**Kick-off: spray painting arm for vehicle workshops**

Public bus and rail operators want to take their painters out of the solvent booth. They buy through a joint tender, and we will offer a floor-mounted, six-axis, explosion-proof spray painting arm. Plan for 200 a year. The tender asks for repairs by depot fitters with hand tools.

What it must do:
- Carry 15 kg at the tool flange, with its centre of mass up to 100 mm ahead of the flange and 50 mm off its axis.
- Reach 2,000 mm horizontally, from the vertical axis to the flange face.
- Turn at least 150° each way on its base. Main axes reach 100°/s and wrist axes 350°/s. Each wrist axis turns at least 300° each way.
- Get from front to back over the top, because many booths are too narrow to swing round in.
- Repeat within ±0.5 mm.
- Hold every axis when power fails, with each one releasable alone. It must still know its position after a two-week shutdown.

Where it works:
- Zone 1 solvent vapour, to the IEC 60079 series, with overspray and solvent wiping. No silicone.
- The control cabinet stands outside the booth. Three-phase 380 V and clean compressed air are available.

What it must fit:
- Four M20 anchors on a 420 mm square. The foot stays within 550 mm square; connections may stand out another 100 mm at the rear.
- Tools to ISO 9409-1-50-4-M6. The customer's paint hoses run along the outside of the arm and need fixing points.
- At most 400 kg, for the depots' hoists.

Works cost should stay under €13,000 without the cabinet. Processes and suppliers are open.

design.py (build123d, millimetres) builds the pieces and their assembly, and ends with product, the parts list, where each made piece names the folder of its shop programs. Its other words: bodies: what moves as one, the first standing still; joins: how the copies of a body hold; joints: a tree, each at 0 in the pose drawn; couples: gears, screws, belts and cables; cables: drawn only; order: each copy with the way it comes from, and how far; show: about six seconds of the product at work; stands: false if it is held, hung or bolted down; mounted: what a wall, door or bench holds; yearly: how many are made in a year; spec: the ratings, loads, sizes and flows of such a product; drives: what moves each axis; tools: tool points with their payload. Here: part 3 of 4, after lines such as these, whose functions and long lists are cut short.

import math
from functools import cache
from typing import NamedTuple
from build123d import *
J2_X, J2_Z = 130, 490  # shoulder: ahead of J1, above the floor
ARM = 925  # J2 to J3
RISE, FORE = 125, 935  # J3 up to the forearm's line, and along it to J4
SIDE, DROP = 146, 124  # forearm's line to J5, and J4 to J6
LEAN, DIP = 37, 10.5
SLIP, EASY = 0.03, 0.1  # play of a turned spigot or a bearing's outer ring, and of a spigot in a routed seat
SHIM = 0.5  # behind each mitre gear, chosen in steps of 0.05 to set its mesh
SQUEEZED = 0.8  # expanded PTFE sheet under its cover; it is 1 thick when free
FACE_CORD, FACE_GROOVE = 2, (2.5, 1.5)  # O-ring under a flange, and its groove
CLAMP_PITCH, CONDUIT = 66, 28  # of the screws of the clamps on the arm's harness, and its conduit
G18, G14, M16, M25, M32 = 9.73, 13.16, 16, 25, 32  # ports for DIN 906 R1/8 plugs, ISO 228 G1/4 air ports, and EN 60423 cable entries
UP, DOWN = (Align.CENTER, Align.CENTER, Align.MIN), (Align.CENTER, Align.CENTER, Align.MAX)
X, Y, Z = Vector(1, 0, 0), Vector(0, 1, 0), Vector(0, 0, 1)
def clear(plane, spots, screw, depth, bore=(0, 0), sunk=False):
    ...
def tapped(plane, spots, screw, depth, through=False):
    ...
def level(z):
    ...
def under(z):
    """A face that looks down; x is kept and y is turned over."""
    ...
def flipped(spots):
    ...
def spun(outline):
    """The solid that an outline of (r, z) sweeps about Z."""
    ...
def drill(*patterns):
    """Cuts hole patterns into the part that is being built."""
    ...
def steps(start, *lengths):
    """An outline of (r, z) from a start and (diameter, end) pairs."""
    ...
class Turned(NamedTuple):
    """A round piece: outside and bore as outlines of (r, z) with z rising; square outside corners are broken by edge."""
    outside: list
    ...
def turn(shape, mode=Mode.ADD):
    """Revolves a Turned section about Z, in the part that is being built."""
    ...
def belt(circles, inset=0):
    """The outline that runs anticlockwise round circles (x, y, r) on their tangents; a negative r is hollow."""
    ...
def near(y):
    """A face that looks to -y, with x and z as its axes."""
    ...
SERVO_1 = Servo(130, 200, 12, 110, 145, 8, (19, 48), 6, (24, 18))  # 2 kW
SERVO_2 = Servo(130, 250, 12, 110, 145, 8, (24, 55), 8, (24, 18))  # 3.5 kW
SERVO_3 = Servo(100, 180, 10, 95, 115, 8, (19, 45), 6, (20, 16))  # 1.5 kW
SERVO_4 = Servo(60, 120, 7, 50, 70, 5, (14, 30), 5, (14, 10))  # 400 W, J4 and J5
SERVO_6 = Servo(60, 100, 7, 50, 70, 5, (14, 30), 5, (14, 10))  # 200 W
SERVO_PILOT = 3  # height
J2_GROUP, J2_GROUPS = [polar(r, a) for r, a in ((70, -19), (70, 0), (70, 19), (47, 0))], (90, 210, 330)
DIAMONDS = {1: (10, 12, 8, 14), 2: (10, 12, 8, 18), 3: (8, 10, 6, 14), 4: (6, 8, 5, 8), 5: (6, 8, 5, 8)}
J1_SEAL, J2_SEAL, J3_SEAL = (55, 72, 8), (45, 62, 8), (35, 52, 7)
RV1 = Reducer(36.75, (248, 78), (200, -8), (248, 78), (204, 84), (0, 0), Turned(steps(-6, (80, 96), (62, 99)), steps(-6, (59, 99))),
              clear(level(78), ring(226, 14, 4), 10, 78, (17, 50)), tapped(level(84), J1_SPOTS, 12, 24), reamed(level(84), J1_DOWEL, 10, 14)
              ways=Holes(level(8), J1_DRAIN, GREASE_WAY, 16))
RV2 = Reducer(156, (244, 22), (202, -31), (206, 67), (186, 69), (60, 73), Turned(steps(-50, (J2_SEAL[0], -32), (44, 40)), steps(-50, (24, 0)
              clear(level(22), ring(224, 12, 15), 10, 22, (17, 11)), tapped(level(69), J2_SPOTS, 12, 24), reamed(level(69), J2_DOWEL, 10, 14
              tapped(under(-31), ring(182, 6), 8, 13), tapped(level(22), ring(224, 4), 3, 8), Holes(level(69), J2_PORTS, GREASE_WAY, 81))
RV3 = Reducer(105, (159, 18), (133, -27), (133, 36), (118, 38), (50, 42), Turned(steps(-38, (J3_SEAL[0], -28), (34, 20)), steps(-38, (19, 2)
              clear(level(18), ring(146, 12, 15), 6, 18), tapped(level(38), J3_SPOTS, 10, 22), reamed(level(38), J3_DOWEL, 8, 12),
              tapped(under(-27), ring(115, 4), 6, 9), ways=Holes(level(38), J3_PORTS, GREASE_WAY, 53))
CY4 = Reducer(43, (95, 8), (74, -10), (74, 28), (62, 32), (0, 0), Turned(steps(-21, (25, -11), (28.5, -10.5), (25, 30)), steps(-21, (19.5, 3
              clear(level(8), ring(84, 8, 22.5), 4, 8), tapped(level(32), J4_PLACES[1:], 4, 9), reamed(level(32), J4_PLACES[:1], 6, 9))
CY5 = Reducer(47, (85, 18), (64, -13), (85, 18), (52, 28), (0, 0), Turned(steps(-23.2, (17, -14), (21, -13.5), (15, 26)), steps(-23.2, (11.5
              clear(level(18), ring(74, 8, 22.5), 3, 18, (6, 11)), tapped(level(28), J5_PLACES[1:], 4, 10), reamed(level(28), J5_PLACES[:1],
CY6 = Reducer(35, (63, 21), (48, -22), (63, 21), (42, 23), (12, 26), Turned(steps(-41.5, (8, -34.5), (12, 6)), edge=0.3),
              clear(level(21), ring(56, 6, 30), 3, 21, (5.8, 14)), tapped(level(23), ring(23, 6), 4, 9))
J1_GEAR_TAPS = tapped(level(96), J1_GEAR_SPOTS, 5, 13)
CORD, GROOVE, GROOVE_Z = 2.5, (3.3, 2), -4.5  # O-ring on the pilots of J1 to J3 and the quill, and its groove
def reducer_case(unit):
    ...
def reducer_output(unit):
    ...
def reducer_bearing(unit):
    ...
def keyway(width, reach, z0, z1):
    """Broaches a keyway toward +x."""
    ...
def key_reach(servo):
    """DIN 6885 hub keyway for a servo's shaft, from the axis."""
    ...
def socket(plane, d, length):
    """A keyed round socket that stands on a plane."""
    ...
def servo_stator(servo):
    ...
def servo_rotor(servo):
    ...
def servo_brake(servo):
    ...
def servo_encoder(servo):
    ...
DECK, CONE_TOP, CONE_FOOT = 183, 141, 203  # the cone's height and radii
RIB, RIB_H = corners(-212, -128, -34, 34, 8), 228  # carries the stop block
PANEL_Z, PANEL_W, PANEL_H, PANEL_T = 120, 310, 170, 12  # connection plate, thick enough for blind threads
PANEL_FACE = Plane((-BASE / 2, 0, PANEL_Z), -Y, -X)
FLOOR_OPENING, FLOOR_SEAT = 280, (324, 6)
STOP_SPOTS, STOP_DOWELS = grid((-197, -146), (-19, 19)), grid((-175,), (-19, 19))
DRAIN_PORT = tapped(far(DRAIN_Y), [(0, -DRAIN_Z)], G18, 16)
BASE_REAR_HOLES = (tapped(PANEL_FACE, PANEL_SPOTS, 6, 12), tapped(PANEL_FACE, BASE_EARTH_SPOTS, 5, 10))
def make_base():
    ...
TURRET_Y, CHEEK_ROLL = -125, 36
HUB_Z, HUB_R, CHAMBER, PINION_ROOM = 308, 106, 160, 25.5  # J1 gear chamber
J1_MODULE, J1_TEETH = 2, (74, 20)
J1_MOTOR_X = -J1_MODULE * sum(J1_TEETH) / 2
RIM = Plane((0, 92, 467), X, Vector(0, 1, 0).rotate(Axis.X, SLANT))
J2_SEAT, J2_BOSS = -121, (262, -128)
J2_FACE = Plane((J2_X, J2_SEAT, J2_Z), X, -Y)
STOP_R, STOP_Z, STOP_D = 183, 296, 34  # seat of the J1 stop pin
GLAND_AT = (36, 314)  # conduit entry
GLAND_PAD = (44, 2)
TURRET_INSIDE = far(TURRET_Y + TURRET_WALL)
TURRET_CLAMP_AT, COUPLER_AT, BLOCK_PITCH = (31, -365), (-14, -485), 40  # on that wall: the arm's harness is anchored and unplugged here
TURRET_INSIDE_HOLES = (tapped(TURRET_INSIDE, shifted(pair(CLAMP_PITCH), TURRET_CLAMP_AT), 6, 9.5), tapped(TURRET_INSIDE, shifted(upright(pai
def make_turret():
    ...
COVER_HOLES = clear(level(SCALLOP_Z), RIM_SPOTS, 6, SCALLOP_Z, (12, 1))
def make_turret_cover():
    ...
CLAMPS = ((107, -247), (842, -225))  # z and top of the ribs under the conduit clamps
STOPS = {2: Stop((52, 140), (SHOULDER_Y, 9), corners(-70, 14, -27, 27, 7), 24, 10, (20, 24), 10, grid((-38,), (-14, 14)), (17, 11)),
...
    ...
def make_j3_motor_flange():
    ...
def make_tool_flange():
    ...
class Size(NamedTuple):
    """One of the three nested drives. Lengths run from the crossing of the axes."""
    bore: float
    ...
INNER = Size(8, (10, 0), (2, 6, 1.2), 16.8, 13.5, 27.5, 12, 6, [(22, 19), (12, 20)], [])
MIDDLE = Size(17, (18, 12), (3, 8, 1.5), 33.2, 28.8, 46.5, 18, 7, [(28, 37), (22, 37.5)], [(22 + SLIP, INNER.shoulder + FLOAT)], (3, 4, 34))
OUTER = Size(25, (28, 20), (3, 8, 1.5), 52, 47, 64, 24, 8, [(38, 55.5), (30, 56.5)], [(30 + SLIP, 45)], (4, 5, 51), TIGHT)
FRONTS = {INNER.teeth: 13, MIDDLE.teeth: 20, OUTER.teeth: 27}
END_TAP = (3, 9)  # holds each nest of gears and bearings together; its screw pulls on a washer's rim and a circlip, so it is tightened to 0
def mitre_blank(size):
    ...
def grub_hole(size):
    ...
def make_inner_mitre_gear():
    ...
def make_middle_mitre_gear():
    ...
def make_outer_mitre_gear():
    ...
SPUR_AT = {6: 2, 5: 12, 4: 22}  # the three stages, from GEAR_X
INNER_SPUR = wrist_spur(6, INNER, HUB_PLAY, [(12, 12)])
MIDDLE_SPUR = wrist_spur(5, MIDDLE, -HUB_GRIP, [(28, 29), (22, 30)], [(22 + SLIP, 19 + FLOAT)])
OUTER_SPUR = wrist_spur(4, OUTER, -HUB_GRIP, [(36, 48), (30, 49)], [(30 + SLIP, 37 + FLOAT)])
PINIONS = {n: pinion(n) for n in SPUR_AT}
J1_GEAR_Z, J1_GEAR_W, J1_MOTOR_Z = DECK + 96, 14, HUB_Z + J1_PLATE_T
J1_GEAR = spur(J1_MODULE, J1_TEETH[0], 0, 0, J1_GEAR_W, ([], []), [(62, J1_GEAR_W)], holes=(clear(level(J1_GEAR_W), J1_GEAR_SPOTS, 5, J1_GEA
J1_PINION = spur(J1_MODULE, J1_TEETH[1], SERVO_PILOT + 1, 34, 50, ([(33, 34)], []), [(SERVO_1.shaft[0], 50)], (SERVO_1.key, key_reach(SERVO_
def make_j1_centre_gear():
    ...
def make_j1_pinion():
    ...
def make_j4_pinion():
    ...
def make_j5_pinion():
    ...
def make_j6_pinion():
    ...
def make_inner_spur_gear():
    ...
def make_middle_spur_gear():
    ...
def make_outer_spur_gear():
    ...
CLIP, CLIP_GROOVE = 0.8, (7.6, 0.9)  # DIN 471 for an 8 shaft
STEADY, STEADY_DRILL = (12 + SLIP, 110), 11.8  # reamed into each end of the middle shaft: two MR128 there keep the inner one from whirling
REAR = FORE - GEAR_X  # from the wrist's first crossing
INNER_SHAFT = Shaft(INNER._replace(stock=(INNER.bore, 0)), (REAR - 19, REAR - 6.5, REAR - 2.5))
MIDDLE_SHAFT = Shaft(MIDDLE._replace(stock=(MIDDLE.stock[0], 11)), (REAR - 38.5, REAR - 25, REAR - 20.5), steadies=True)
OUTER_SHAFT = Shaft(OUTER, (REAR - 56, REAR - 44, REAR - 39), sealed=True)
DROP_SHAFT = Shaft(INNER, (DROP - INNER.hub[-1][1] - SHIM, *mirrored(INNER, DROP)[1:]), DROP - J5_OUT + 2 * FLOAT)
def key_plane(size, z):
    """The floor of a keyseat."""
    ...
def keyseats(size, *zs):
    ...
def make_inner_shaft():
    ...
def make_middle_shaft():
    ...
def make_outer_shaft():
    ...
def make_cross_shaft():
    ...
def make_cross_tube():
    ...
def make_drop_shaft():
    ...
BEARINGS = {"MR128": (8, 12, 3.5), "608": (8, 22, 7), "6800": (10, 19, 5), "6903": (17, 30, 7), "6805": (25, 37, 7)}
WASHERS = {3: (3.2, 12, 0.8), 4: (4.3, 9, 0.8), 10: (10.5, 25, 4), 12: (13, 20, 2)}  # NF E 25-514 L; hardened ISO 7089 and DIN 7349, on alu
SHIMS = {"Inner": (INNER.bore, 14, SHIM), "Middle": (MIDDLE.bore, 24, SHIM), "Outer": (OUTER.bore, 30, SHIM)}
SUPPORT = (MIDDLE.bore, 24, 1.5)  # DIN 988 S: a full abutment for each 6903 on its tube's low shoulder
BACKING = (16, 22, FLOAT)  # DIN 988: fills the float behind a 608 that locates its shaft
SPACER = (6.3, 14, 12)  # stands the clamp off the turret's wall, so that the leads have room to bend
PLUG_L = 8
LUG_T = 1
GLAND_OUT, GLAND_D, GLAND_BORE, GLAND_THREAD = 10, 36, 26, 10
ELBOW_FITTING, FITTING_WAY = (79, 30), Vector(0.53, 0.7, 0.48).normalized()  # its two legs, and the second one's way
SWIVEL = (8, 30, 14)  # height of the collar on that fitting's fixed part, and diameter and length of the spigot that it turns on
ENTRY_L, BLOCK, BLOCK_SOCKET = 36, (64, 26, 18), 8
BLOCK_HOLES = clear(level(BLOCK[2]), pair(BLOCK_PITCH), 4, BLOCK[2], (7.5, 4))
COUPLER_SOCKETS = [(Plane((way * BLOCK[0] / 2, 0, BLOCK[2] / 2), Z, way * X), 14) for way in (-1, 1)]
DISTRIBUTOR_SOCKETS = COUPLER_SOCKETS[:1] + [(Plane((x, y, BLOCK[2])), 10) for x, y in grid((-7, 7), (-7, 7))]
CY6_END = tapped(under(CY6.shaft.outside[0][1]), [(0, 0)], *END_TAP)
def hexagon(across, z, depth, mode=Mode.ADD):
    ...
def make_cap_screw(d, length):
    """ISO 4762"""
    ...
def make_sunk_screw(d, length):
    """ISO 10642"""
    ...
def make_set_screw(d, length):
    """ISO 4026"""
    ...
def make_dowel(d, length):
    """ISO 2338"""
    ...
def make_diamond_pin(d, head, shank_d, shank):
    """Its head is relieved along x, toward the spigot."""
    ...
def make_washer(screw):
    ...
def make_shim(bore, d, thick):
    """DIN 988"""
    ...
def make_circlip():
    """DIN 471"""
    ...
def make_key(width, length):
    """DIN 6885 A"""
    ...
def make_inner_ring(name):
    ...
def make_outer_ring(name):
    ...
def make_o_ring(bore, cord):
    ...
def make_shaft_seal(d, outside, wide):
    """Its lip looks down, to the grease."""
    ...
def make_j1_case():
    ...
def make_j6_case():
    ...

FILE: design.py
def reducer_input(unit, servo=None, size=None, seat=0):
    """With a keyed socket for a servo, or a keyseat for a mitre gear."""
    with BuildPart() as part:
        turn(unit.shaft)
        if servo:
            keyway(servo.key, key_reach(servo), unit.shaft.bore[0][1], unit.shaft.bore[1][1])
        if size:
            keyseats(size, size.key_at - seat)
        drill(*[J1_GEAR_TAPS] * (unit is RV1), *[CY6_END] * (unit is CY6))
    return part.part


def clamp_insert(bore, ways, flare):
    """Slit rubber, with a flange on each side of its clamp and a flared mouth at both ends of each way."""
    flange = bore + 2 * INSERT_LIP
    with BuildPart() as insert:
        turn(Turned(steps(-INSERT_LIP, (flange, 0), (INSERT_FAT * bore, CLAMP_W), (flange, CLAMP_W + INSERT_LIP))))
        for d, spot in ways:
            with Locations(spot):
                Hole((d - INSERT_GRIP) / 2)
        fillet([edge for face in insert.faces().sort_by(Axis.Z)[::len(insert.faces()) - 1] for wire in face.inner_wires() for edge in wire.edges()], flare)
    return insert.part


def make_cable_gland():
    """Its nut squeezes a seal onto the sheath of a filled cable."""
    with BuildPart() as gland:
        turn(Turned(steps(-PANEL_T, (M25, 0), (29, ENTRY_L))))
        hexagon(32, 0, 10)
        hexagon(32, ENTRY_L - 2, -12)
        turn(Turned(steps(-PANEL_T, (13, 20), (18, ENTRY_L)), edge=0), Mode.SUBTRACT)
    return gland.part


def plug_block(sockets):
    """A potted block, with the keyed sockets of the encoders' leads."""
    with BuildPart() as block:
        Box(*BLOCK, align=UP)
        for plane, d in sockets:
            socket(plane, d, BLOCK_SOCKET)
        drill(BLOCK_HOLES)
    return block.part


def make_sensor_socket():
    """IEC 61076-2-101 M12 socket."""
    with BuildPart() as part:
        turn(Turned(steps(-PANEL_T, (M16, 1))))
        hexagon(19, 0, 5)
        socket(level(5), 12, 12)
    return part.part


def make_terminal_strip():
    length, wide, high = STRIP
    with BuildPart() as strip:
        Box(length, wide, 6, align=UP)
        Box(length - 23, wide, high, align=UP)
        with Locations((0, 0, high)), GridLocations(6, 0, 13, 1):  # between its fourteen double-deck terminals
            Box(0.8, wide, 5, align=DOWN, mode=Mode.SUBTRACT)
        drill(clear(level(6), STRIP_SPOTS, 4, 6))
    return strip.part


def standoff_tap(screw, across, length, stud):
    return tapped(level(length), [(0, 0)], screw, min(2 * screw, length - 4))


@cache
def make_standoff(screw, across, length, stud):
    with BuildPart() as standoff:
        hexagon(across, 0, length)
        Cylinder(screw / 2, stud, align=DOWN)
        drill(standoff_tap(screw, across, length, stud))
    return standoff.part


def port_part(body, bore):
    """Screws into a G1/4 port, and stands on z = 0."""
    with BuildPart() as part:
        turn(Turned(steps(-9, (G14, 1), *body)))
        hexagon(17, 0, 12)
        turn(Turned(steps(-9, *bore), edge=0), Mode.SUBTRACT)
    return part.part


def make_air_fitting():
    return port_part([(15, 22)], [(6, 6), (8, 22)])


def make_relief_valve():
    return port_part([(16, 16), (19, 42)], [(6, 12)])


def make_pressure_switch():
    return port_part([(14, 14), (21, 48)], [(4, 8)])


def make_flow_switch():
    return port_part([(16, 14), (20, 56)], [(6, 56)])


@cache
def make_grease_plug():
    """DIN 906"""
    with BuildPart() as plug:
        turn(Turned(steps(-PLUG_L, (G18, 0))))
        hexagon(5, 0, -4, Mode.SUBTRACT)
    return plug.part


def make_test_plug():
    with BuildPart() as plug:
        turn(Turned(steps(-8, (8, 0), (13, 3))))
        hexagon(4, 3, -4, Mode.SUBTRACT)
    return plug.part


def make_earth_lug():
    with BuildPart() as lug:
        extrude(belt([(0, 0, 5), (15, 0, 3.5)]), LUG_T, dir=Z)
        with Locations(Plane((10, 0, 3), Y, X)):
            Cylinder(3, 9, align=UP)
            Cylinder(2.1, 9, align=UP, mode=Mode.SUBTRACT)
        Hole(2.65)
    return lug.part


def make_conduit_gland():
    return turned(Turned(steps(-GLAND_THREAD, (M32, 0), (GLAND_D, GLAND_OUT)), steps(-GLAND_THREAD, (GLAND_BORE, 0.5), (CONDUIT + 0.2, GLAND_OUT))))


def make_conduit_swivel():
    collar, d, length = SWIVEL
    return turned(Turned(steps(-GLAND_THREAD, (M32, 0), (GLAND_D + 3, collar), (d, collar + length)), steps(-GLAND_THREAD, (GLAND_BORE, collar + length))))


def make_conduit_elbow():
    (first, second), (collar, d, length) = ELBOW_FITTING, SWIVEL
    corner = Plane((0, 0, first), z_dir=FITTING_WAY)
    with BuildPart() as fitting:
        turn(Turned(steps(collar + EASY, (GLAND_D - 0.2, first)), edge=0))
        with Locations(corner):
            Sphere(GLAND_D / 2)
            Cylinder(GLAND_D / 2 - 0.3, second, align=UP)
            Sphere(GLAND_BORE / 2 + 0.4, mode=Mode.SUBTRACT)
            add(spun([(0, 0), *steps(0, (GLAND_BORE, second - 14), (CONDUIT + 0.2, second)), (0, second)]), mode=Mode.SUBTRACT)
        turn(Turned(steps(collar, (d + EASY, collar + length + EASY), (GLAND_BORE + 0.2, first)), edge=0), Mode.SUBTRACT)
    return fitting.part


def facing(frame, z_dir, x_dir, at=(0, 0, 0)):
    return frame * Plane(at, x_dir, z_dir).location


def lift(z):
    return Pos(0, 0, z)


def spin(angle):
    return Rot(0, 0, angle)


def on(frame, holes, raised=0):
    return [frame * seat for seat in holes.seats(raised)]


def at_spots(frame, spots):
    return [frame * Pos(*spot) for spot in spots]


WORLD, OVER = Location(), Rot(180, 0, 0)
AT_ARM = Pos(J2_X, 0, J2_Z) * Rot(0, -LEAN, 0)
AT_ELBOW = AT_ARM * lift(ARM) * Rot(0, LEAN + DIP, 0) * lift(RISE)
AT_FOREARM = facing(AT_ELBOW, X, Y + Z)
CROSSINGS = {n: AT_ELBOW * Pos(FORE, y, z) for n, y, z in ((1, 0, 0), (2, SIDE, 0), (3, SIDE, -DROP))}
WRISTS = {1: WRIST_1, 2: WRIST_2, 3: WRIST_3}
AT_WRIST = {1: facing(CROSSINGS[1], -Z, -X), 2: facing(CROSSINGS[2], X, -Y), 3: facing(CROSSINGS[3], Y, Z)}
AT_MITRE = {n: AT_WRIST[n] * MITRE.location for n in WRISTS}

# Reducers: the case, and the output as the next link clocks it
UNITS = {1: RV1, 2: RV2, 3: RV3, 4: CY4, 5: CY5, 6: CY6}
AT_CASE = {1: lift(DECK), 2: J2_FACE.location, 3: AT_ELBOW * J3_FACE.location, **{n + 3: AT_WRIST[n] * exit_face(body).location for n, body in WRISTS.items()}}
AT_OUTPUT = {1: AT_CASE[1], 2: AT_ARM * near(J2_SEAT).location, 3: AT_ARM * lift(ARM) * near(J3_SEAT).location,
             4: facing(AT_WRIST[2], -X, Y, (SIDE - J4_SEAT, 0, 0)), 5: facing(AT_WRIST[3], -X, Y, (DROP - J5_SEAT, 0, 0)), 6: AT_CASE[6]}
AT_FLANGE = {2: AT_CASE[2] * lift(RV2.pilot[1] - J2_FLANGE_T), 3: AT_CASE[3] * lift(RV3.pilot[1] - J3_FLANGE_T)}
AT_TOOL = AT_OUTPUT[6] * lift(CY6.output[1])

# Motors; each pinion is turned into mesh, and its rotor with it
SERVOS = {1: SERVO_1, 2: SERVO_2, 3: SERVO_3, 4: SERVO_4, 5: SERVO_4, 6: SERVO_6}
AT_J1_PLATE, AT_GEAR_CASE = lift(HUB_Z), facing(AT_ELBOW, X, Y, (MOTOR_X, 0, 0))
AT_MOTOR = {1: facing(WORLD, -Z, Y, (J1_MOTOR_X, 0, J1_MOTOR_Z)), 2: AT_FLANGE[2] * spin(180), 3: AT_FLANGE[3], **{n: AT_GEAR_CASE * Pos(*spot) for n, spot in MOTOR_SPOTS.items()}}
MESH = {1: 180 / J1_TEETH[1], 2: 0, 3: 0, **{n: SPUR_WAYS[n] + 180 + (SPUR_WAYS[n] * gear - 180) / teeth for n, (gear, teeth) in SPUR_TEETH.items()}}
AT_ROTOR = {n: AT_MOTOR[n] * spin(MESH[n]) for n in SERVOS}

# Wrist shafts: z leaves the crossing and x points to the key
AT_TUBES, AT_CROSS, AT_DROP = facing(CROSSINGS[1], -X, Y), facing(CROSSINGS[1], Y, -X), facing(CROSSINGS[2], -Z, -X)
AT_DRIVE = {4: AT_CROSS, 5: facing(CROSSINGS[2], -Z, -Y) * spin(180 / MIDDLE.teeth), 6: facing(CROSSINGS[3], X, Z)}
AT_INPUT = {1: AT_CASE[1], 2: AT_CASE[2] * spin(180), 3: AT_CASE[3], **{n + 3: AT_DRIVE[n + 3] * lift(body.end) for n, body in WRISTS.items()}}
TUBES_END, CROSS_END, DROP_END = (at * lift(span) * OVER for at, span in ((AT_TUBES, REAR), (AT_CROSS, SIDE), (AT_DROP, DROP)))


class Hub(NamedTuple):
    """A keyed gear: its shaft, its frame, and its key's place. It goes on from the frame's -z."""
    shaft: str
    at: Location
    size: Size
    key_z: float


def mitres(name, size, *seats):
    return {f"{name}-{k}": Hub(shaft_copy, at, size, size.key_at) for k, (shaft_copy, at) in enumerate(seats, 1)}

HUBS = {**mitres("Inner mitre gear", INNER, ("Inner shaft-1", AT_TUBES), ("Cross shaft-1", AT_CROSS), ("Cross shaft-1", CROSS_END), ("Drop shaft-1", AT_DROP),
                 ("Drop shaft-1", DROP_END), ("J6 reducer input-1", AT_DRIVE[6])),
        "Inner spur gear-1": Hub("Inner shaft-1", TUBES_END, INNER, REAR - INNER_SHAFT.keys[1]),
        **mitres("Middle mitre gear", MIDDLE, ("Middle shaft-1", AT_TUBES), ("Cross tube-1", AT_CROSS), ("Cross tube-1", CROSS_END), ("J5 reducer input-1", AT_DRIVE[5])),
        "Middle spur gear-1": Hub("Middle shaft-1", TUBES_END, MIDDLE, REAR - MIDDLE_SHAFT.keys[1]),
        **mitres("Outer mitre gear", OUTER, ("Outer shaft-1", AT_TUBES), ("J4 reducer input-1", AT_DRIVE[4])),
        "Outer spur gear-1": Hub("Outer shaft-1", TUBES_END, OUTER, REAR - OUTER_SHAFT.keys[1])}
KEYED = {"Small key": [gear for gear, hub in HUBS.items() if hub.size is INNER], "Large key": [gear for gear, hub in HUBS.items() if hub.size is not INNER]}
KEY_OF = {gear: f"{key}-{k}" for key, gears in KEYED.items() for k, gear in enumerate(gears, 1)}
SHAFT_ENDS = [HUBS[gear].at * lift(FRONTS[INNER.teeth] if "mitre" in gear else SPUR_AT[6]) * OVER for gear in KEYED["Small key"]]


def hubs(name):
    return [hub.at for gear, hub in HUBS.items() if gear.startswith(name)]


def shims(size):
    return [hub.at * lift(hub.size.hub[-1][1]) for gear, hub in HUBS.items() if gear.startswith(f"{size} mitre")]


def keyseats_of(key):
    return [HUBS[gear].at * key_plane(HUBS[gear].size, HUBS[gear].key_z).location for gear in KEYED[key]]


class Bearing(NamedTuple):
    """It goes onto its shaft from its frame's -z."""
    at: Location
    shaft: str
    seat: str


def behind(gear, seat):
    """The bearing that lies against a gear's hub, or against its shim."""
    hub = HUBS[gear]
    blank = mitre_blank(hub.size) if "mitre" in gear else {INNER.teeth: INNER_SPUR, MIDDLE.teeth: MIDDLE_SPUR, OUTER.teeth: OUTER_SPUR}[hub.size.teeth].blank
    return Bearing(hub.at * lift(blank.outside[-1][1] + SHIM * ("mitre" in gear)), hub.shaft, seat)


FITTED_BEARINGS = {
    "608": [*[behind(f"Inner mitre gear-{k}", f"Middle mitre gear-{k}") for k in (1, 2, 3, 4)], behind("Inner spur gear-1", "Middle spur gear-1")],
    "MR128": [Bearing(at * lift(end + STEADY[1] - BEARINGS["MR128"][2]), "Inner shaft-1", "Middle shaft-1") for at, end in ((AT_TUBES, MIDDLE.end), (TUBES_END, REAR - MIDDLE_SHAFT.far[2]))],
    "6800": [Bearing(DROP_END * lift(DROP - DROP_SHAFT.collar - BEARINGS["6800"][2]), "Drop shaft-1", "Wrist body 3-1")],
    "6903": [behind("Middle mitre gear-1", "Outer mitre gear-1"), behind("Middle mitre gear-2", "Outer mitre gear-2"), behind("Middle mitre gear-3", "Wrist body 2-1"),
             behind("Middle spur gear-1", "Outer spur gear-1")],
    "6805": [behind("Outer mitre gear-1", "Forearm-1"), behind("Outer spur gear-1", "Forearm-1")]}
AT_SUPPORTS = [bearing.at * lift(BEARINGS["6903"][2]) for bearing in FITTED_BEARINGS["6903"]]
BACKED = (1, 2, 4)  # the 608s that locate the inner shaft, the cross shaft and the drop shaft
AT_BACKINGS = [FITTED_BEARINGS["608"][k - 1].at * lift(BEARINGS["608"][2]) for k in BACKED]
AT_CLIPS = [AT_TUBES * lift(INNER.shoulder), AT_TUBES * lift(INNER_SHAFT.far[0] - CLIP)]

AT_PANEL, AT_FLOOR = PANEL_FACE.offset(SQUEEZED).location, under(FLOOR_SEAT[1]).location
AT_ENTRIES, AT_HATCH = at_spots(AT_PANEL * lift(PANEL_T), ENTRIES), AT_PANEL * Pos(*BOARD_AT, PANEL_T)
AT_JUNCTION = AT_ELBOW * near(ELBOW_HALF - ELBOW_WALL).location
AT_COUPLER, AT_DISTRIBUTOR = TURRET_INSIDE.location * Pos(*COUPLER_AT) * spin(90), AT_JUNCTION * Pos(*DISTRIBUTOR_AT, JUNCTION_T)
AT_STRIPS = [AT_PANEL * Pos(*STRIP_AT) * OVER, AT_J1_PLATE * Pos(*TURRET_STRIP_AT, J1_PLATE_T) * spin(90), AT_JUNCTION * Pos(*JUNCTION_STRIP_AT, JUNCTION_T) * spin(90)]
AT_BOARD, AT_MANIFOLD = AT_PANEL * Pos(*BOARD_AT, -STANDOFF[2]) * spin(90) * OVER, AT_PANEL * Pos(*MANIFOLD_AT, PANEL_T + SQUEEZED)
AT_SENSOR = AT_PANEL * Pos(*SENSOR_AT, PANEL_T)
# Earth lugs, each on bare metal: inside the connection plate, in the turret, the two ends of the base's strap, and one for the booth's earth
AT_LUGS = [AT_PANEL * Pos(*EARTH_AT) * OVER * spin(90), AT_J1_PLATE * Pos(*TURRET_EARTH_AT, J1_PLATE_T) * spin(90), AT_PANEL * Pos(*STRAP_AT, PANEL_T) * spin(-90),
           *[at * spin(180 * k) for k, at in enumerate(on(WORLD, BASE_REAR_HOLES[1]))]]
AT_BRACKETS = [AT_PANEL * Pos(*HARNESS_AT, -HARNESS_POST[2]) * OVER, AT_J1_PLATE * lift(J1_PLATE_T + 2 * HARNESS_POST[2]) * spin(90)]
AT_POSTS = [post for at, tiers in zip(AT_BRACKETS, ((1,), (2, 1))) for tier in tiers for post in at_spots(at * lift(-tier * HARNESS_POST[2]), POST_SPOTS)]
AT_GRIPS = [at * spin(-90) for at in AT_BRACKETS]
AT_BUSHES = [lift(SLEEVE_Z + SLEEVE.bore[0][1]) * OVER, lift(SLEEVE_Z + SLEEVE.bore[-1][1])]
OUTER_PORTS, INNER_PORTS = at_spots(AT_MANIFOLD * lift(MANIFOLD[2]), PORT_SPOTS), at_spots(AT_MANIFOLD * OVER, flipped(PORT_SPOTS))
AT_COVER, AT_SIDE, AT_LIDS, AT_REAR = RIM.offset(SQUEEZED).location, AT_ELBOW * SIDE_FACE.location, AT_ELBOW * lift(LID_Z), AT_ELBOW * REAR_FACE.location
AT_RING = AT_CASE[2] * lift(RV2.flange[1])
AT_PINS = {1: facing(WORLD, -Z, Y, (STOP_R, 0, STOP_Z)), **{n: AT_ARM * stop.floor.location for n, stop in STOPS.items()}}
AT_DOG = AT_CASE[3] * lift(RING_H) * spin(DOG_WAY)
AT_DIAMONDS = {n: on(AT_OUTPUT[n], UNITS[n].dowel)[0] * spin(math.degrees(math.atan2(*UNITS[n].dowel.spots[0][::-1]))) for n in DIAMONDS}
AT_CLAMPS = [*[facing(AT_ARM, -Z, X, (0, y - CLAMP_H, z + CLAMP_W / 2)) for z, y in CLAMPS],  # on the conduit; then on its leads, in the turret and in the elbow
             *[facing(frame, along, across, (*spot, high + CLAMP_H)) * lift(-CLAMP_W / 2) for frame, along, across, spot, high in
               ((TURRET_INSIDE.location, Y, -X, TURRET_CLAMP_AT, SPACER[2]), (AT_JUNCTION, X, Y, JUNCTION_CLAMP_AT, JUNCTION_T))]]
AT_PLUGS = [AT_J1_PLATE * Pos(*GREASE_AT, J1_PLATE_T), AT_SIDE * Pos(*TEST_PORT, SQUEEZED + SIDE_T)]
GREASE_PORTS = [("Base", on(WORLD, DRAIN_PORT, -2)), *[("Upper arm", on(AT_ARM, ports, -1)) for ports in ARM_PORTS], ("Wrist gear case", on(AT_GEAR_CASE, CASE_PORTS, -1)),
                *[(f"Wrist body {n}", on(AT_WRIST[n], port, -1)) for n, body in WRISTS.items() for port in wrist_ports(body)]]
GREASE_PLUGS = {f"Grease plug-{k}": (host, at) for k, (host, at) in enumerate([(host, at) for host, row in GREASE_PORTS for at in row], 1)}
AT_PRESSURE = [AT_ARM * near(PLATE_SEAT).location * spin(group) for group in J2_GROUPS]
OUTPUT_SEATS = {1: on(AT_J1_PLATE, J1_PLATE.holes[0]), 2: on(AT_ARM, ARM_HOLES[0], PRESSURE_T), 3: on(AT_ARM, ARM_HOLES[1]), **{n + 2: on(AT_WRIST[n], wrist_holes(WRISTS[n])[0]) for n in (2, 3)}}
SEALS = {"Shaft seal": (J1_SEAL, AT_J1_PLATE * lift(J1_PLATE_T - J1_SEAL[2] - 1)),
         **{f"J{n} shaft seal": (seal, AT_FLANGE[n] * lift(SERVO_PILOT + 2 + seal[2]) * OVER) for n, seal in ((2, J2_SEAL), (3, J3_SEAL))}}
AT_TUBE_SEALS = [AT_FOREARM * end.offset(TUBE_SEAL[2] - bores[-1][1]).location * OVER  # their backs lie on the shoulders, and their lips look out to the grease
                 for end, bores in zip((under(TUBE_ENDS[0]), level(TUBE_ENDS[1])), TUBE_SEATS)]
FACE_Z = FACE_CORD / 2 - FACE_GROOVE[1]
O_RINGS = {**{f"J{n} O-ring": (UNITS[n].pilot[0] - 2 * GROOVE[1], CORD, [AT_CASE[n] * lift(GROOVE_Z)]) for n in (1, 2, 3)},
           "Quill O-ring": (QUILL - 2 * GROOVE[1], CORD, [AT_FOREARM * lift(QUILL_GROOVE_X)]),
           "Flange O-ring": (FLANGE_RING, FACE_CORD, [AT_FLANGE[n] * lift(thick + FACE_Z) for n, thick in ((2, J2_FLANGE_T), (3, J3_FLANGE_T))]),
           "Motor O-ring": (MOTOR_RING, FACE_CORD, [AT_MOTOR[n] * lift(-FACE_Z) for n in MOTOR_SPOTS])}
AT_FITTING = near(TURRET_Y - GLAND_PAD[1]).location * Pos(*GLAND_AT)
AT_GLAND = AT_ELBOW * near(-ELBOW_HALF - GLAND_PAD[1]).location * Pos(*ELBOW_GLAND_AT)


class Fasteners(NamedTuple):
    standard: str
    d: float
    length: float
    seats: list


CAP, SUNK, GRUB, DOWEL = "ISO4762", "ISO10642", "ISO4026", "ISO2338"
# Screws go in with threadlocker, which also seals them, and those of the reducers and stops are of class 12.9
FASTENERS = {
    "Floor screw": Fasteners(SUNK, 5, 12, on(AT_FLOOR * lift(SQUEEZED), FLOOR_COVER.holes[0])),
    "Connection screw": Fasteners(CAP, 6, 20, on(AT_PANEL, PANEL.holes[0])),
    "Battery cover screw": Fasteners(CAP, 4, 10, on(AT_HATCH * lift(SQUEEZED), BATTERY_COVER.holes[0])),
    **{f"{place} strip screw": Fasteners(CAP, 4, 12, at_spots(at * lift(6), STRIP_SPOTS)) for place, at in zip(("Base", "Turret", "Junction"), AT_STRIPS)},
    "Board screw": Fasteners(CAP, 3, 6, at_spots(AT_BOARD * lift(BOARD[2]), BOARD_SPOTS)),
    "Manifold screw": Fasteners(CAP, 4, 25, on(AT_MANIFOLD, MANIFOLD_BLOCK.holes[1])),
    **{f"{place} earth screw": Fasteners(CAP, 5, 8, [at * lift(LUG_T) for at in lugs]) for place, lugs in (("Base", AT_LUGS[:1]), ("Turret", AT_LUGS[1:2]), ("Outside", AT_LUGS[2:]))},
    **{f"{place} {part} screw": Fasteners(CAP, 6, length, on(at, half.holes[0])) for place, at in zip(("Base", "Turret"), AT_BRACKETS) for part, half, length in (("bracket", BRACKET, 30), ("cap", BRACKET_CAP, 25))},
    "Stop block screw": Fasteners(CAP, 8, 20, on(lift(RIB_H), STOP_BLOCK.holes[0])),
    **{f"J{n} stop screw": Fasteners(CAP, STOPS[n].screw, length, on(AT_PINS[n], STOPS[n].bolts)) for n, length in ((2, 35), (3, 25))},
    "Stop block dowel": Fasteners(DOWEL, 12, 30, at_spots(lift(RIB_H - 17), STOP_DOWELS)),
    **{f"J{n} case screw": Fasteners(CAP, d, length, on(AT_CASE[n], UNITS[n].bolts)) for n, d, length in ((1, 10, 45), (2, 10, 25), (3, 6, 30), (4, 4, 16), (5, 3, 16), (6, 3, 16))},
    **{f"J{n} motor screw": Fasteners(CAP, SERVOS[n].screw, length, on(AT_MOTOR[n], SERVOS[n].bolts)) for n, length in ((1, 25), (2, 30), (3, 25))},
    **{f"J{n} motor screw": Fasteners(CAP, SERVO_4.screw, 16, at_spots(AT_GEAR_CASE * lift(-SERVO_4.flange) * OVER, flipped(spots))) for n, spots in MOTOR_SCREWS.items()},
    **{f"J{n} input screw": Fasteners(CAP, SERVOS[n].end_tap.d, length, [AT_INPUT[n] * lift(UNITS[n].shaft.outside[-1][1])]) for n, length in ((2, 55), (3, 30))},
    **{f"J{n} output screw": Fasteners(CAP, UNITS[n].taps.d, length, [at * lift(WASHERS[UNITS[n].taps.d][2]) for at in OUTPUT_SEATS[n]]) for n, length in ((1, 80), (2, 50), (3, 45), (4, 16), (5, 16))},
    "J6 output screw": Fasteners(CAP, 4, 12, on(AT_TOOL, TOOL_FLANGE[1])),
    "J1 gear screw": Fasteners(CAP, 5, 25, on(lift(J1_GEAR_Z), J1_GEAR.holes[0])),
    "J1 set screw": Fasteners(GRUB, 6, 8, on(AT_ROTOR[1], J1_PINION.holes[0], 1)),
    **{f"J{n} set screw": Fasteners(GRUB, 4, 5, on(AT_ROTOR[n], gear.holes[0])) for n, gear in PINIONS.items()},
    "Turret cover screw": Fasteners(CAP, 6, 16, on(AT_COVER, COVER_HOLES)),
    "J2 flange screw": Fasteners(CAP, 8, 35, on(AT_FLANGE[2], J2_FLANGE[1])),
    "J3 flange screw": Fasteners(CAP, 6, 20, on(AT_FLANGE[3], J3_FLANGE[1])),
    "Shoulder ring screw": Fasteners(SUNK, 3, 8, on(AT_RING, SHOULDER_RING.holes[0])),
    "Elbow ring screw": Fasteners(CAP, 6, 35, on(AT_CASE[3], RING_HOLES)),
    "Elbow ring dowel": Fasteners(DOWEL, 8, 28, at_spots(AT_CASE[3] * lift(-14), RING_DOWELS)),
    **{name: Fasteners(CAP, 6, length, [seat for at in clamps for seat in on(at, CLAMP_CAP.holes[0])]) for name, length, clamps in
       (("Clamp screw", 40, AT_CLAMPS[:2]), ("Turret clamp screw", 50, AT_CLAMPS[2:3]), ("Junction clamp screw", 40, AT_CLAMPS[3:]))},
    **{f"{name} screw": Fasteners(CAP, 4, 20, on(at, BLOCK_HOLES)) for name, at in (("Coupler", AT_COUPLER), ("Distributor", AT_DISTRIBUTOR))},
    "Junction plate screw": Fasteners(SUNK, 5, 20, on(AT_ELBOW, ELBOW_FAR_HOLES[1])),
    "Side cover screw": Fasteners(CAP, 5, 16, on(AT_SIDE * lift(SQUEEZED), SIDE_COVER.holes[0])),
    "Motor lid screw": Fasteners(SUNK, 4, 12, on(AT_LIDS * lift(SQUEEZED), MOTOR_LID.holes[0])),
    "Gear lid screw": Fasteners(SUNK, 5, 16, on(AT_LIDS * lift(SQUEEZED), GEAR_LID.holes[0])),
    "Rear cover screw": Fasteners(SUNK, 4, 12, on(AT_REAR * lift(SQUEEZED), REAR_COVER.holes[0])),
    "Gear case screw": Fasteners(CAP, 6, 120, on(AT_GEAR_CASE, GEAR_CASE.holes[1])),
    "Nose screw": Fasteners(CAP, 6, 25, at_spots(facing(AT_ELBOW, -X, Y, (NOSE_SEAT, 0, 0)), NOSE_SPOTS)),
    "Nose dowel": Fasteners(DOWEL, 5, 14, on(AT_ELBOW, ELBOW_NOSE_HOLES[1], -7)),
    "Wrist screw": Fasteners(CAP, 6, 20, at_spots(AT_FOREARM * under(COLLAR_X).location, WRIST_SPOTS)),
    "Wrist dowel": Fasteners(DOWEL, 5, 14, on(AT_FOREARM, FOREARM_HOLES[-1], -7)),
    **{f"{name} set screw": Fasteners(GRUB, *size.grub[:2], [seat for at in hubs(f"{name} mitre") for seat in on(at, grub_hole(size))]) for name, size in (("Middle", MIDDLE), ("Outer", OUTER))},
    "End screw": Fasteners(CAP, END_TAP[0], 8, [at * lift(WASHERS[END_TAP[0]][2]) for at in SHAFT_ENDS]),
    **{f"Mitre cover {n} screw": Fasteners(SUNK, 3, 10, on(AT_MITRE[n], cap_holes(body))) for n, body in WRISTS.items()}}


def seats(name):
    return FASTENERS[name].seats


def fastener(name):
    standard, d, length, _ = FASTENERS[name]
    return {CAP: make_cap_screw, SUNK: make_sunk_screw, GRUB: make_set_screw, DOWEL: make_dowel}[standard](d, length)


if __name__ == "__main__":
    assembly = Compound(children=[
        WORLD * make_base(),  # Base-1
        lift(SLEEVE_Z) * make_cable_sleeve(),  # Cable sleeve-1
        *[at * make_sleeve_bush() for at in AT_BUSHES],  # Sleeve bush
        *[at * make_standoff(*HARNESS_POST) for at in AT_POSTS],  # Harness post
        *[at * make_harness_bracket() for at in AT_BRACKETS],  # Harness bracket
        *[at * fastener("Base bracket screw") for at in seats("Base bracket screw")],  # Base bracket screw
        *[at * fastener("Turret bracket screw") for at in seats("Turret bracket screw")],  # Turret bracket screw
        *[at * make_harness_cap() for at in AT_BRACKETS],  # Harness cap
        *[at * fastener("Base cap screw") for at in seats("Base cap screw")],  # Base cap screw
        *[at * fastener("Turret cap screw") for at in seats("Turret cap screw")],  # Turret cap screw
        *[at * clamp_insert(HARNESS_BORE, RISERS.values(), 1) for at in AT_GRIPS],  # Harness clamp
        *[at * make_grease_plug() for _, at in GREASE_PLUGS.values()],  # Grease plug
        lift(RIB_H) * make_stop_block(),  # Stop block-1
        *[at * fastener("Stop block screw") for at in seats("Stop block screw")],  # Stop block screw
        *[at * fastener("Stop block dowel") for at in seats("Stop block dowel")],  # Stop block dowel
        lift(RIB_H + STOP_HEIGHTS[0]) * make_j1_stop_buffer(),  # J1 stop buffer-1
        AT_FLOOR * make_floor_gasket(),  # Floor gasket-1
        AT_FLOOR * lift(SQUEEZED) * make_floor_cover(),  # Floor cover-1
        *[at * fastener("Floor screw") for at in seats("Floor screw")],  # Floor screw
        PANEL_FACE.location * make_connection_gasket(),  # Connection gasket-1
        AT_PANEL * make_connection_plate(),  # Connection plate-1
        *[at * fastener("Connection screw") for at in seats("Connection screw")],  # Connection screw
        *[at * make_cable_gland() for at in AT_ENTRIES],  # Cable gland
        AT_HATCH * make_battery_gasket(),  # Battery gasket-1
        AT_HATCH * lift(SQUEEZED) * make_battery_cover(),  # Battery cover-1
        *[at * fastener("Battery cover screw") for at in seats("Battery cover screw")],  # Battery cover screw
        AT_SENSOR * make_sensor_socket(),  # Sensor socket-1
        *[at * make_terminal_strip() for at in AT_STRIPS],  # Terminal strip
        *[at * fastener("Base strip screw") for at in seats("Base strip screw")],  # Base strip screw
        *[at * fastener("Turret strip screw") for at in seats("Turret strip screw")],  # Turret strip screw
        *[at * make_standoff(*STANDOFF) for at in at_spots(AT_BOARD * lift(-STANDOFF[2]), BOARD_SPOTS)],  # Standoff
        AT_BOARD * make_battery_board(),  # Battery board-1
        *[at * fastener("Board screw") for at in seats("Board screw")],  # Board screw
        *[at * make_earth_lug() for at in AT_LUGS],  # Earth lug
        *[at * fastener("Base earth screw") for at in seats("Base earth screw")],  # Base earth screw
        *[at * fastener("Turret earth screw") for at in seats("Turret earth screw")],  # Turret earth screw
        *[at * fastener("Outside earth screw") for at in seats("Outside earth screw")],  # Outside earth screw
        AT_MANIFOLD * lift(-SQUEEZED) * make_manifold_gasket(),  # Manifold gasket-1
        AT_MANIFOLD * make_air_manifold(),  # Air manifold-1
        *[at * fastener("Manifold screw") for at in seats("Manifold screw")],  # Manifold screw
        *[at * make_air_fitting() for at in (INNER_PORTS[0], OUTER_PORTS[0], *OUTER_PORTS[2:])],  # Air fitting
        OUTER_PORTS[1] * make_relief_valve(),  # Relief valve-1
        INNER_PORTS[1] * make_flow_switch(),  # Flow switch-1
        *[at * make_pressure_switch() for at in INNER_PORTS[2:]],  # Pressure switch
        AT_CASE[1] * make_j1_case(),  # J1 reducer case-1
        AT_CASE[1] * reducer_bearing(RV1),  # J1 reducer bearing-1
        AT_OUTPUT[1] * reducer_output(RV1),  # J1 reducer output-1
        AT_INPUT[1] * reducer_input(RV1),  # J1 reducer input-1
        *[at * make_o_ring(*O_RINGS["J1 O-ring"][:2]) for at in O_RINGS["J1 O-ring"][2]],  # J1 O-ring
        *[at * fastener("J1 case screw") for at in seats("J1 case screw")],  # J1 case screw
        *[at * make_washer(RV1.taps.d) for at in OUTPUT_SEATS[1]],  # J1 output washer

        *[at * fastener("J1 output screw") for at in seats("J1 output screw")],  # J1 output screw
        AT_DIAMONDS[1] * make_diamond_pin(*DIAMONDS[1]),  # J1 dowel-1
        lift(J1_GEAR_Z) * make_j1_centre_gear(),  # J1 centre gear-1
        *[at * fastener("J1 gear screw") for at in seats("J1 gear screw")],  # J1 gear screw
        WORLD * make_turret(),  # Turret-1
        AT_J1_PLATE * make_j1_motor_plate(),  # J1 motor plate-1
        SEALS["Shaft seal"][1] * make_shaft_seal(*SEALS["Shaft seal"][0]),  # Shaft seal-1
        *[at * make_test_plug() for at in AT_PLUGS],  # Test plug
        AT_MOTOR[1] * servo_stator(SERVOS[1]),  # J1 motor stator-1
        AT_ROTOR[1] * servo_rotor(SERVOS[1]),  # J1 motor rotor-1
        AT_MOTOR[1] * servo_brake(SERVOS[1]),  # J1 motor brake-1
        AT_MOTOR[1] * servo_encoder(SERVOS[1]),  # J1 motor encoder-1
        *[at * fastener("J1 motor screw") for at in seats("J1 motor screw")],  # J1 motor screw
        AT_ROTOR[1] * make_j1_pinion(),  # J1 pinion-1
        *[at * fastener("J1 set screw") for at in seats("J1 set screw")],  # J1 set screw
        RIM.location * make_turret_gasket(),  # Turret gasket-1
        AT_COVER * make_turret_cover(),  # Turret cover-1
        *[at * fastener("Turret cover screw") for at in seats("Turret cover screw")],  # Turret cover screw
        AT_COUPLER * plug_block(COUPLER_SOCKETS),  # Encoder coupler-1
        *[at * fastener("Coupler screw") for at in seats("Coupler screw")],  # Coupler screw
        AT_FITTING * make_conduit_swivel(),  # Conduit swivel-1
        AT_FITTING * make_conduit_elbow(),  # Conduit elbow-1
        AT_PINS[1] * make_j1_stop_pin(),  # J1 stop pin-1
        AT_PINS[2] * make_j2_stop_pin(),  # J2 stop pin-1
        AT_PINS[3] * make_j3_stop_pin(),  # J3 stop pin-1
        *[at * fastener("J2 stop screw") for at in seats("J2 stop screw")],  # J2 stop screw
        *[at * fastener("J3 stop screw") for at in seats("J3 stop screw")],  # J3 stop screw
        AT_PINS[2] * lift(STOPS[2].thick) * make_j2_stop_buffer(),  # J2 stop buffer-1
        AT_DOG * make_j3_stop_buffer(),  # J3 stop buffer-1
        AT_CASE[2] * reducer_case(RV2),  # J2 reducer case-1
        AT_CASE[2] * reducer_bearing(RV2),  # J2 reducer bearing-1
        AT_OUTPUT[2] * reducer_output(RV2),  # J2 reducer output-1
        AT_INPUT[2] * reducer_input(RV2, SERVO_2),  # J2 reducer input-1
        *[at * make_o_ring(*O_RINGS["J2 O-ring"][:2]) for at in O_RINGS["J2 O-ring"][2]],  # J2 O-ring
        *[at * fastener("J2 case screw") for at in seats("J2 case screw")],  # J2 case screw
        *[at * make_pressure_plate() for at in AT_PRESSURE],  # Pressure plate
        *[at * make_washer(RV2.taps.d) for at in OUTPUT_SEATS[2]],  # J2 output washer
        *[at * fastener("J2 output screw") for at in seats("J2 output screw")],  # J2 output screw
        AT_DIAMONDS[2] * make_diamond_pin(*DIAMONDS[2]),  # J2 dowel-1
        AT_RING * make_shoulder_ring(),  # Shoulder ring-1
        *[at * fastener("Shoulder ring screw") for at in seats("Shoulder ring screw")],  # Shoulder ring screw
        AT_FLANGE[2] * make_j2_motor_flange(),  # J2 motor flange-1
        SEALS["J2 shaft seal"][1] * make_shaft_seal(*SEALS["J2 shaft seal"][0]),  # J2 shaft seal-1
        *[at * make_o_ring(*O_RINGS["Flange O-ring"][:2]) for at in O_RINGS["Flange O-ring"][2]],  # Flange O-ring
        *[at * fastener("J2 flange screw") for at in seats("J2 flange screw")],  # J2 flange screw
        *[at * fastener("J2 input screw") for at in seats("J2 input screw")],  # J2 input screw
        AT_MOTOR[2] * servo_stator(SERVOS[2]),  # J2 motor stator-1
        AT_ROTOR[2] * servo_rotor(SERVOS[2]),  # J2 motor rotor-1
        AT_MOTOR[2] * servo_brake(SERVOS[2]),  # J2 motor brake-1
        AT_MOTOR[2] * servo_encoder(SERVOS[2]),  # J2 motor encoder-1
        *[at * fastener("J2 motor screw") for at in seats("J2 motor screw")],  # J2 motor screw
        AT_ARM * make_upper_arm(),  # Upper arm-1
        *[at * make_shim(*SPACER) for at in on(WORLD, TURRET_INSIDE_HOLES[0])],  # Clamp spacer
        *[at * make_clamp_base() for at in AT_CLAMPS],  # Clamp base
        *[at * make_clamp_cap() for at in AT_CLAMPS],  # Clamp cap
        *[at * clamp_insert(CLAMP_BORE, [(CONDUIT, (0, 0))], 4) for at in AT_CLAMPS[:2]],  # Conduit liner
        *[at * clamp_insert(CLAMP_BORE, ARM_LEADS.values(), 1) for at in AT_CLAMPS[2:]],  # Cable insert
        *[at * fastener("Clamp screw") for at in seats("Clamp screw")],  # Clamp screw
        *[at * fastener("Turret clamp screw") for at in seats("Turret clamp screw")],  # Turret clamp screw
        *[at * fastener("Junction clamp screw") for at in seats("Junction clamp screw")],  # Junction clamp screw
        AT_JUNCTION * make_junction_plate(),  # Junction plate-1
        *[at * fastener("Junction plate screw") for at in seats("Junction plate screw")],  # Junction plate screw
        *[at * fastener("Junction strip screw") for at in seats("Junction strip screw")],  # Junction strip screw
        AT_DISTRIBUTOR * plug_block(DISTRIBUTOR_SOCKETS),  # Encoder distributor-1
        *[at * fastener("Distributor screw") for at in seats("Distributor screw")],  # Distributor screw
        AT_ELBOW * make_elbow_housing(),  # Elbow housing-1
        AT_GLAND * make_conduit_gland(),  # Conduit gland-1
        AT_CASE[3] * reducer_case(RV3),  # J3 reducer case-1
        AT_CASE[3] * reducer_bearing(RV3),  # J3 reducer bearing-1
        AT_OUTPUT[3] * reducer_output(RV3),  # J3 reducer output-1
        AT_INPUT[3] * reducer_input(RV3, SERVO_3),  # J3 reducer input-1
        *[at * make_o_ring(*O_RINGS["J3 O-ring"][:2]) for at in O_RINGS["J3 O-ring"][2]],  # J3 O-ring
        *[at * fastener("J3 case screw") for at in seats("J3 case screw")],  # J3 case screw
        *[at * make_washer(RV3.taps.d) for at in OUTPUT_SEATS[3]],  # J3 output washer
        *[at * fastener("J3 output screw") for at in seats("J3 output screw")],  # J3 output screw
        AT_DIAMONDS[3] * make_diamond_pin(*DIAMONDS[3]),  # J3 dowel-1
        AT_CASE[3] * make_elbow_ring(),  # Elbow ring-1
        *[at * fastener("Elbow ring screw") for at in seats("Elbow ring screw")],  # Elbow ring screw
        *[at * fastener("Elbow ring dowel") for at in seats("Elbow ring dowel")],  # Elbow ring dowel
        AT_FLANGE[3] * make_j3_motor_flange(),  # J3 motor flange-1
        SEALS["J3 shaft seal"][1] * make_shaft_seal(*SEALS["J3 shaft seal"][0]),  # J3 shaft seal-1
        *[at * fastener("J3 flange screw") for at in seats("J3 flange screw")],  # J3 flange screw
        *[at * fastener("J3 input screw") for at in seats("J3 input screw")],  # J3 input screw
        AT_MOTOR[3] * servo_stator(SERVOS[3]),  # J3 motor stator-1
        AT_ROTOR[3] * servo_rotor(SERVOS[3]),  # J3 motor rotor-1
        AT_MOTOR[3] * servo_brake(SERVOS[3]),  # J3 motor brake-1
        AT_MOTOR[3] * servo_encoder(SERVOS[3]),  # J3 motor encoder-1
        *[at * fastener("J3 motor screw") for at in seats("J3 motor screw")],  # J3 motor screw
        AT_SIDE * make_side_gasket(),  # Side gasket-1
        AT_SIDE * lift(SQUEEZED) * make_side_cover(),  # Side cover-1
        *[at * fastener("Side cover screw") for at in seats("Side cover screw")],  # Side cover screw
        AT_LIDS * make_lid_gasket(),  # Lid gasket-1
        AT_LIDS * lift(SQUEEZED) * make_motor_lid(),  # Motor lid-1
        *[at * fastener("Motor lid screw") for at in seats("Motor lid screw")],  # Motor lid screw
        *[at * make_standoff(*ELBOW_POST) for at in on(AT_ELBOW, POST)],  # Elbow post
        AT_LIDS * make_gear_lid_gasket(),  # Gear lid gasket-1
        AT_LIDS * lift(SQUEEZED) * make_gear_lid(),  # Gear lid-1
        *[at * fastener("Gear lid screw") for at in seats("Gear lid screw")],  # Gear lid screw
        AT_REAR * make_rear_gasket(),  # Rear gasket-1
        AT_REAR * lift(SQUEEZED) * make_rear_cover(),  # Rear cover-1
        *[at * fastener("Rear cover screw") for at in seats("Rear cover screw")],  # Rear cover screw
        AT_GEAR_CASE * make_wrist_gear_case(),  # Wrist gear case-1
        *[at * fastener("Gear case screw") for at in seats("Gear case screw")],  # Gear case screw
        *[at * make_o_ring(*O_RINGS["Motor O-ring"][:2]) for at in O_RINGS["Motor O-ring"][2]],  # Motor O-ring
        *[at * make_o_ring(*O_RINGS["Quill O-ring"][:2]) for at in O_RINGS["Quill O-ring"][2]],  # Quill O-ring
        AT_MOTOR[4] * servo_stator(SERVOS[4]),  # J4 motor stator-1
        AT_ROTOR[4] * servo_rotor(SERVOS[4]),  # J4 motor rotor-1
        AT_MOTOR[4] * servo_brake(SERVOS[4]),  # J4 motor brake-1
        AT_MOTOR[4] * servo_encoder(SERVOS[4]),  # J4 motor encoder-1
        *[at * fastener("J4 motor screw") for at in seats("J4 motor screw")],  # J4 motor screw
        AT_ROTOR[4] * make_j4_pinion(),  # J4 pinion-1
        *[at * fastener("J4 set screw") for at in seats("J4 set screw")],  # J4 set screw
        AT_MOTOR[5] * servo_stator(SERVOS[5]),  # J5 motor stator-1
        AT_ROTOR[5] * servo_rotor(SERVOS[5]),  # J5 motor rotor-1
        AT_MOTOR[5] * servo_brake(SERVOS[5]),  # J5 motor brake-1
        AT_MOTOR[5] * servo_encoder(SERVOS[5]),  # J5 motor encoder-1
        *[at * fastener("J5 motor screw") for at in seats("J5 motor screw")],  # J5 motor screw
        AT_ROTOR[5] * make_j5_pinion(),  # J5 pinion-1
        *[at * fastener("J5 set screw") for at in seats("J5 set screw")],  # J5 set screw
        AT_MOTOR[6] * servo_stator(SERVOS[6]),  # J6 motor stator-1
        AT_ROTOR[6] * servo_rotor(SERVOS[6]),  # J6 motor rotor-1
        AT_MOTOR[6] * servo_brake(SERVOS[6]),  # J6 motor brake-1
        AT_MOTOR[6] * servo_encoder(SERVOS[6]),  # J6 motor encoder-1
        *[at * fastener("J6 motor screw") for at in seats("J6 motor screw")],  # J6 motor screw
        AT_ROTOR[6] * make_j6_pinion(),  # J6 pinion-1
        *[at * fastener("J6 set screw") for at in seats("J6 set screw")],  # J6 set screw
        AT_FOREARM * make_forearm(),  # Forearm-1
        *[at * fastener("Nose screw") for at in seats("Nose screw")],  # Nose screw
        *[at * fastener("Nose dowel") for at in seats("Nose dowel")],  # Nose dowel
        *[at * fastener("Wrist screw") for at in seats("Wrist screw")],  # Wrist screw
        *[at * fastener("Wrist dowel") for at in seats("Wrist dowel")],  # Wrist dowel
        *[at * make_shaft_seal(*TUBE_SEAL) for at in AT_TUBE_SEALS],  # Forearm shaft seal
        AT_TUBES * make_outer_shaft(),  # Outer shaft-1
        AT_TUBES * make_middle_shaft(),  # Middle shaft-1
        AT_TUBES * make_inner_shaft(),  # Inner shaft-1
        *[at * make_circlip() for at in AT_CLIPS],  # Circlip
        TUBES_END * make_outer_spur_gear(),  # Outer spur gear-1
        TUBES_END * make_middle_spur_gear(),  # Middle spur gear-1
        TUBES_END * make_inner_spur_gear(),  # Inner spur gear-1
        AT_CROSS * make_cross_tube(),  # Cross tube-1
        AT_CROSS * make_cross_shaft(),  # Cross shaft-1
        AT_DROP * make_drop_shaft(),  # Drop shaft-1
        *[at * make_outer_mitre_gear() for at in hubs("Outer mitre gear")],  # Outer mitre gear
        *[at * make_middle_mitre_gear() for at in hubs("Middle mitre gear")],  # Middle mitre gear
        *[at * make_inner_mitre_gear() for at in hubs("Inner mitre gear")],  # Inner mitre gear
        *[at * make_shim(*SHIMS["Outer"]) for at in shims("Outer")],  # Outer shim
        *[at * make_shim(*SHIMS["Middle"]) for at in shims("Middle")],  # Middle shim
        *[at * make_shim(*SHIMS["Inner"]) for at in shims("Inner")],  # Inner shim
        *[at * make_shim(*SUPPORT) for at in AT_SUPPORTS],  # Support washer
        *[at * make_shim(*BACKING) for at in AT_BACKINGS],  # Backing ring
        *[at * fastener("Middle set screw") for at in seats("Middle set screw")],  # Middle set screw
        *[at * fastener("Outer set screw") for at in seats("Outer set screw")],  # Outer set screw
        *[at * make_key(*INNER.key[:2]) for at in keyseats_of("Small key")],  # Small key
        *[at * make_key(*MIDDLE.key[:2]) for at in keyseats_of("Large key")],  # Large key
        *[at * make_washer(END_TAP[0]) for at in SHAFT_ENDS],  # End washer
        *[at * fastener("End screw") for at in seats("End screw")],  # End screw
        *[bearing.at * make_inner_ring("MR128") for bearing in FITTED_BEARINGS["MR128"]],  # Bearing MR128 inner ring
        *[bearing.at * make_outer_ring("MR128") for bearing in FITTED_BEARINGS["MR128"]],  # Bearing MR128 outer ring
        *[bearing.at * make_inner_ring("608") for bearing in FITTED_BEARINGS["608"]],  # Bearing 608 inner ring
        *[bearing.at * make_outer_ring("608") for bearing in FITTED_BEARINGS["608"]],  # Bearing 608 outer ring
        *[bearing.at * make_inner_ring("6800") for bearing in FITTED_BEARINGS["6800"]],  # Bearing 6800 inner ring
        *[bearing.at * make_outer_ring("6800") for bearing in FITTED_BEARINGS["6800"]],  # Bearing 6800 outer ring
        *[bearing.at * make_inner_ring("6903") for bearing in FITTED_BEARINGS["6903"]],  # Bearing 6903 inner ring
        *[bearing.at * make_outer_ring("6903") for bearing in FITTED_BEARINGS["6903"]],  # Bearing 6903 outer ring
        *[bearing.at * make_inner_ring("6805") for bearing in FITTED_BEARINGS["6805"]],  # Bearing 6805 inner ring
        *[bearing.at * make_outer_ring("6805") for bearing in FITTED_BEARINGS["6805"]],  # Bearing 6805 outer ring
        AT_WRIST[1] * make_wrist_body_1(),  # Wrist body 1-1
        AT_MITRE[1] * make_mitre_cover_1(),  # Mitre cover 1-1
        *[at * fastener("Mitre cover 1 screw") for at in seats("Mitre cover 1 screw")],  # Mitre cover 1 screw
        AT_CASE[4] * reducer_case(CY4),  # J4 reducer case-1
        AT_CASE[4] * reducer_bearing(CY4),  # J4 reducer bearing-1
        AT_OUTPUT[4] * reducer_output(CY4),  # J4 reducer output-1
        AT_INPUT[4] * reducer_input(CY4, size=OUTER, seat=J4_SEAT),  # J4 reducer input-1
        *[at * fastener("J4 case screw") for at in seats("J4 case screw")],  # J4 case screw
        AT_DIAMONDS[4] * make_diamond_pin(*DIAMONDS[4]),  # J4 dowel-1
        *[at * make_washer(CY4.taps.d) for at in OUTPUT_SEATS[4]],  # J4 output washer
        *[at * fastener("J4 output screw") for at in seats("J4 output screw")],  # J4 output screw
        AT_WRIST[2] * make_wrist_body_2(),  # Wrist body 2-1
        AT_MITRE[2] * make_mitre_cover_2(),  # Mitre cover 2-1
        *[at * fastener("Mitre cover 2 screw") for at in seats("Mitre cover 2 screw")],  # Mitre cover 2 screw
        AT_CASE[5] * reducer_case(CY5),  # J5 reducer case-1
        AT_CASE[5] * reducer_bearing(CY5),  # J5 reducer bearing-1
        AT_OUTPUT[5] * reducer_output(CY5),  # J5 reducer output-1
        AT_INPUT[5] * reducer_input(CY5, size=MIDDLE, seat=J5_SEAT),  # J5 reducer input-1
        *[at * fastener("J5 case screw") for at in seats("J5 case screw")],  # J5 case screw
        AT_DIAMONDS[5] * make_diamond_pin(*DIAMONDS[5]),  # J5 dowel-1
        *[at * make_washer(CY5.taps.d) for at in OUTPUT_SEATS[5]],  # J5 output washer
        *[at * fastener("J5 output screw") for at in seats("J5 output screw")],  # J5 output screw
        AT_WRIST[3] * make_wrist_body_3(),  # Wrist body 3-1
        AT_MITRE[3] * make_mitre_cover_3(),  # Mitre cover 3-1
        *[at * fastener("Mitre cover 3 screw") for at in seats("Mitre cover 3 screw")],  # Mitre cover 3 screw
        AT_CASE[6] * make_j6_case(),  # J6 reducer case-1
        AT_CASE[6] * reducer_bearing(CY6),  # J6 reducer bearing-1
        AT_OUTPUT[6] * reducer_output(CY6),  # J6 reducer output-1
        AT_INPUT[6] * reducer_input(CY6, size=INNER, seat=J6_SEAT),  # J6 reducer input-1
        *[at * fastener("J6 case screw") for at in seats("J6 case screw")],  # J6 case screw
        *[at * fastener("J6 output screw") for at in seats("J6 output screw")],  # J6 output screw
        AT_TOOL * make_tool_flange(),  # Tool flange-1
    ])


# ---------------------------------------------------------------- pieces
WHITE, BLACK = "#f1f1ee paint", "black paint"
CAST, ALLOY, SHEET, GEAR_STEEL, SHAFT_STEEL, FKM = "aluminium A356", "aluminium 6061-T6", "aluminium 5052-H32", "case-hardening steel 16MnCr5", "alloy steel 42CrMo4", "rubber FKM"
MADE = [("cast iron", BLACK, ["Base"]), ("ductile iron", WHITE, ["Turret"]),
        (CAST, WHITE, ["Turret cover", "Upper arm", "Elbow housing", "Forearm", "Wrist body 1", "Wrist body 2", "Wrist body 3"]),
        (ALLOY, WHITE, ["Elbow ring", "Mitre cover 1", "Mitre cover 2", "Mitre cover 3"]),
        (ALLOY, "aluminium", ["J2 motor flange", "J3 motor flange", "Wrist gear case", "Air manifold", "Harness bracket", "Harness cap"]), (SHEET, "aluminium", ["Junction plate"]),
        (ALLOY, BLACK, ["Clamp base", "Clamp cap"]), (SHEET, WHITE, ["Motor lid", "Gear lid", "Rear cover", "Side cover", "Shoulder ring"]),
        ("mild steel S235", BLACK, ["Connection plate", "Battery cover", "Floor cover"]), ("steel C45", BLACK, ["Stop block"]), ("steel C45", WHITE, ["Pressure plate"]),
        ("steel C45", "steel", ["Cable sleeve", "J1 motor plate"]), ("structural steel S355", WHITE, [f"J{n} stop pin" for n in AT_PINS]), ("steel C45", "blackened steel", ["Tool flange"]),
        ("hardened shaft steel", "steel", ["Inner shaft"]), (SHAFT_STEEL, "steel", ["Middle shaft", "Outer shaft", "Cross shaft", "Cross tube", "Drop shaft"]),
        (GEAR_STEEL, "steel", ["J1 centre gear", *[f"J{n} pinion" for n in (1, 4, 5, 6)], *[f"{size} {kind} gear" for size in ("Inner", "Middle", "Outer") for kind in ("spur", "mitre")]]),
        ("expanded PTFE plastic", "white plastic", ["Connection gasket", "Battery gasket", "Manifold gasket", "Floor gasket", "Turret gasket", "Lid gasket", "Gear lid gasket", "Rear gasket", "Side gasket"]),
        ("TPU", "black rubber", ["J1 stop buffer"]), ("TPU", "white plastic", ["J2 stop buffer", "J3 stop buffer"]), ("acetal (POM)", "white plastic", ["Sleeve bush"]),
        ("FR4", "green plastic", ["Battery board"])]

# The reducers have their own lip seals on the output side, and are filled through the grease plugs once they are built in.
# Name, the case's finish, and grams of case, bearing, output and input
REDUCERS = {1: ("hollow cycloidal reducer, size 100C, 36.75:1, 980 N m", BLACK, (9000, 800, 12000, 1500)),
            2: ("cycloidal reducer, size 160N, 156:1, 1600 N m", WHITE, (8500, 650, 12000, 850)),
            3: ("cycloidal reducer, size 42N, 105:1, 412 N m", WHITE, (2500, 170, 3300, 330)),
            4: ("hollow compact cycloidal reducer, 95 across, 43:1, 85 N m", "steel", (520, 30, 600, 75)),
            5: ("hollow compact cycloidal reducer, 85 across, 47:1, 41 N m", "blackened steel", (520, 18, 470, 34)),
            6: ("compact cycloidal reducer, 63 across, 35:1, 37 N m", "blackened steel", (330, 10, 360, 38))}
# Watts, rated and peak amperes, and grams of stator, rotor, brake and encoder
MOTORS = {1: (2000, 6, 18, (6000, 2300, 2400, 400)), 2: (3500, 10, 30, (8200, 3200, 3000, 450)), 3: (1500, 4.5, 14, (3400, 1350, 1200, 250)),
          4: (400, 1.4, 4.2, (850, 380, 380, 90)), 5: (400, 1.4, 4.2, (850, 380, 380, 90)), 6: (200, 0.8, 2.4, (650, 290, 300, 80))}
PAINTED_OVER = ("J2 output", "J3 output", "Shoulder ring", "Elbow ring screw", "Turret cover", "Side cover", "Motor lid", "Gear lid screw", "Rear cover", "Junction plate", "Wrist screw", "Mitre cover")
REDUCER_PARTS, MOTOR_PARTS = ("case", "bearing", "output", "input"), ("stator", "rotor", "brake", "encoder")


def numbers(vector):
    return [round(v, 4) for v in vector]


def point(frame, *at):
    return numbers((frame * Pos(*at)).position if at else frame.position)


def heading(frame, way=Z):
    return (frame * Pos(way)).position - frame.position
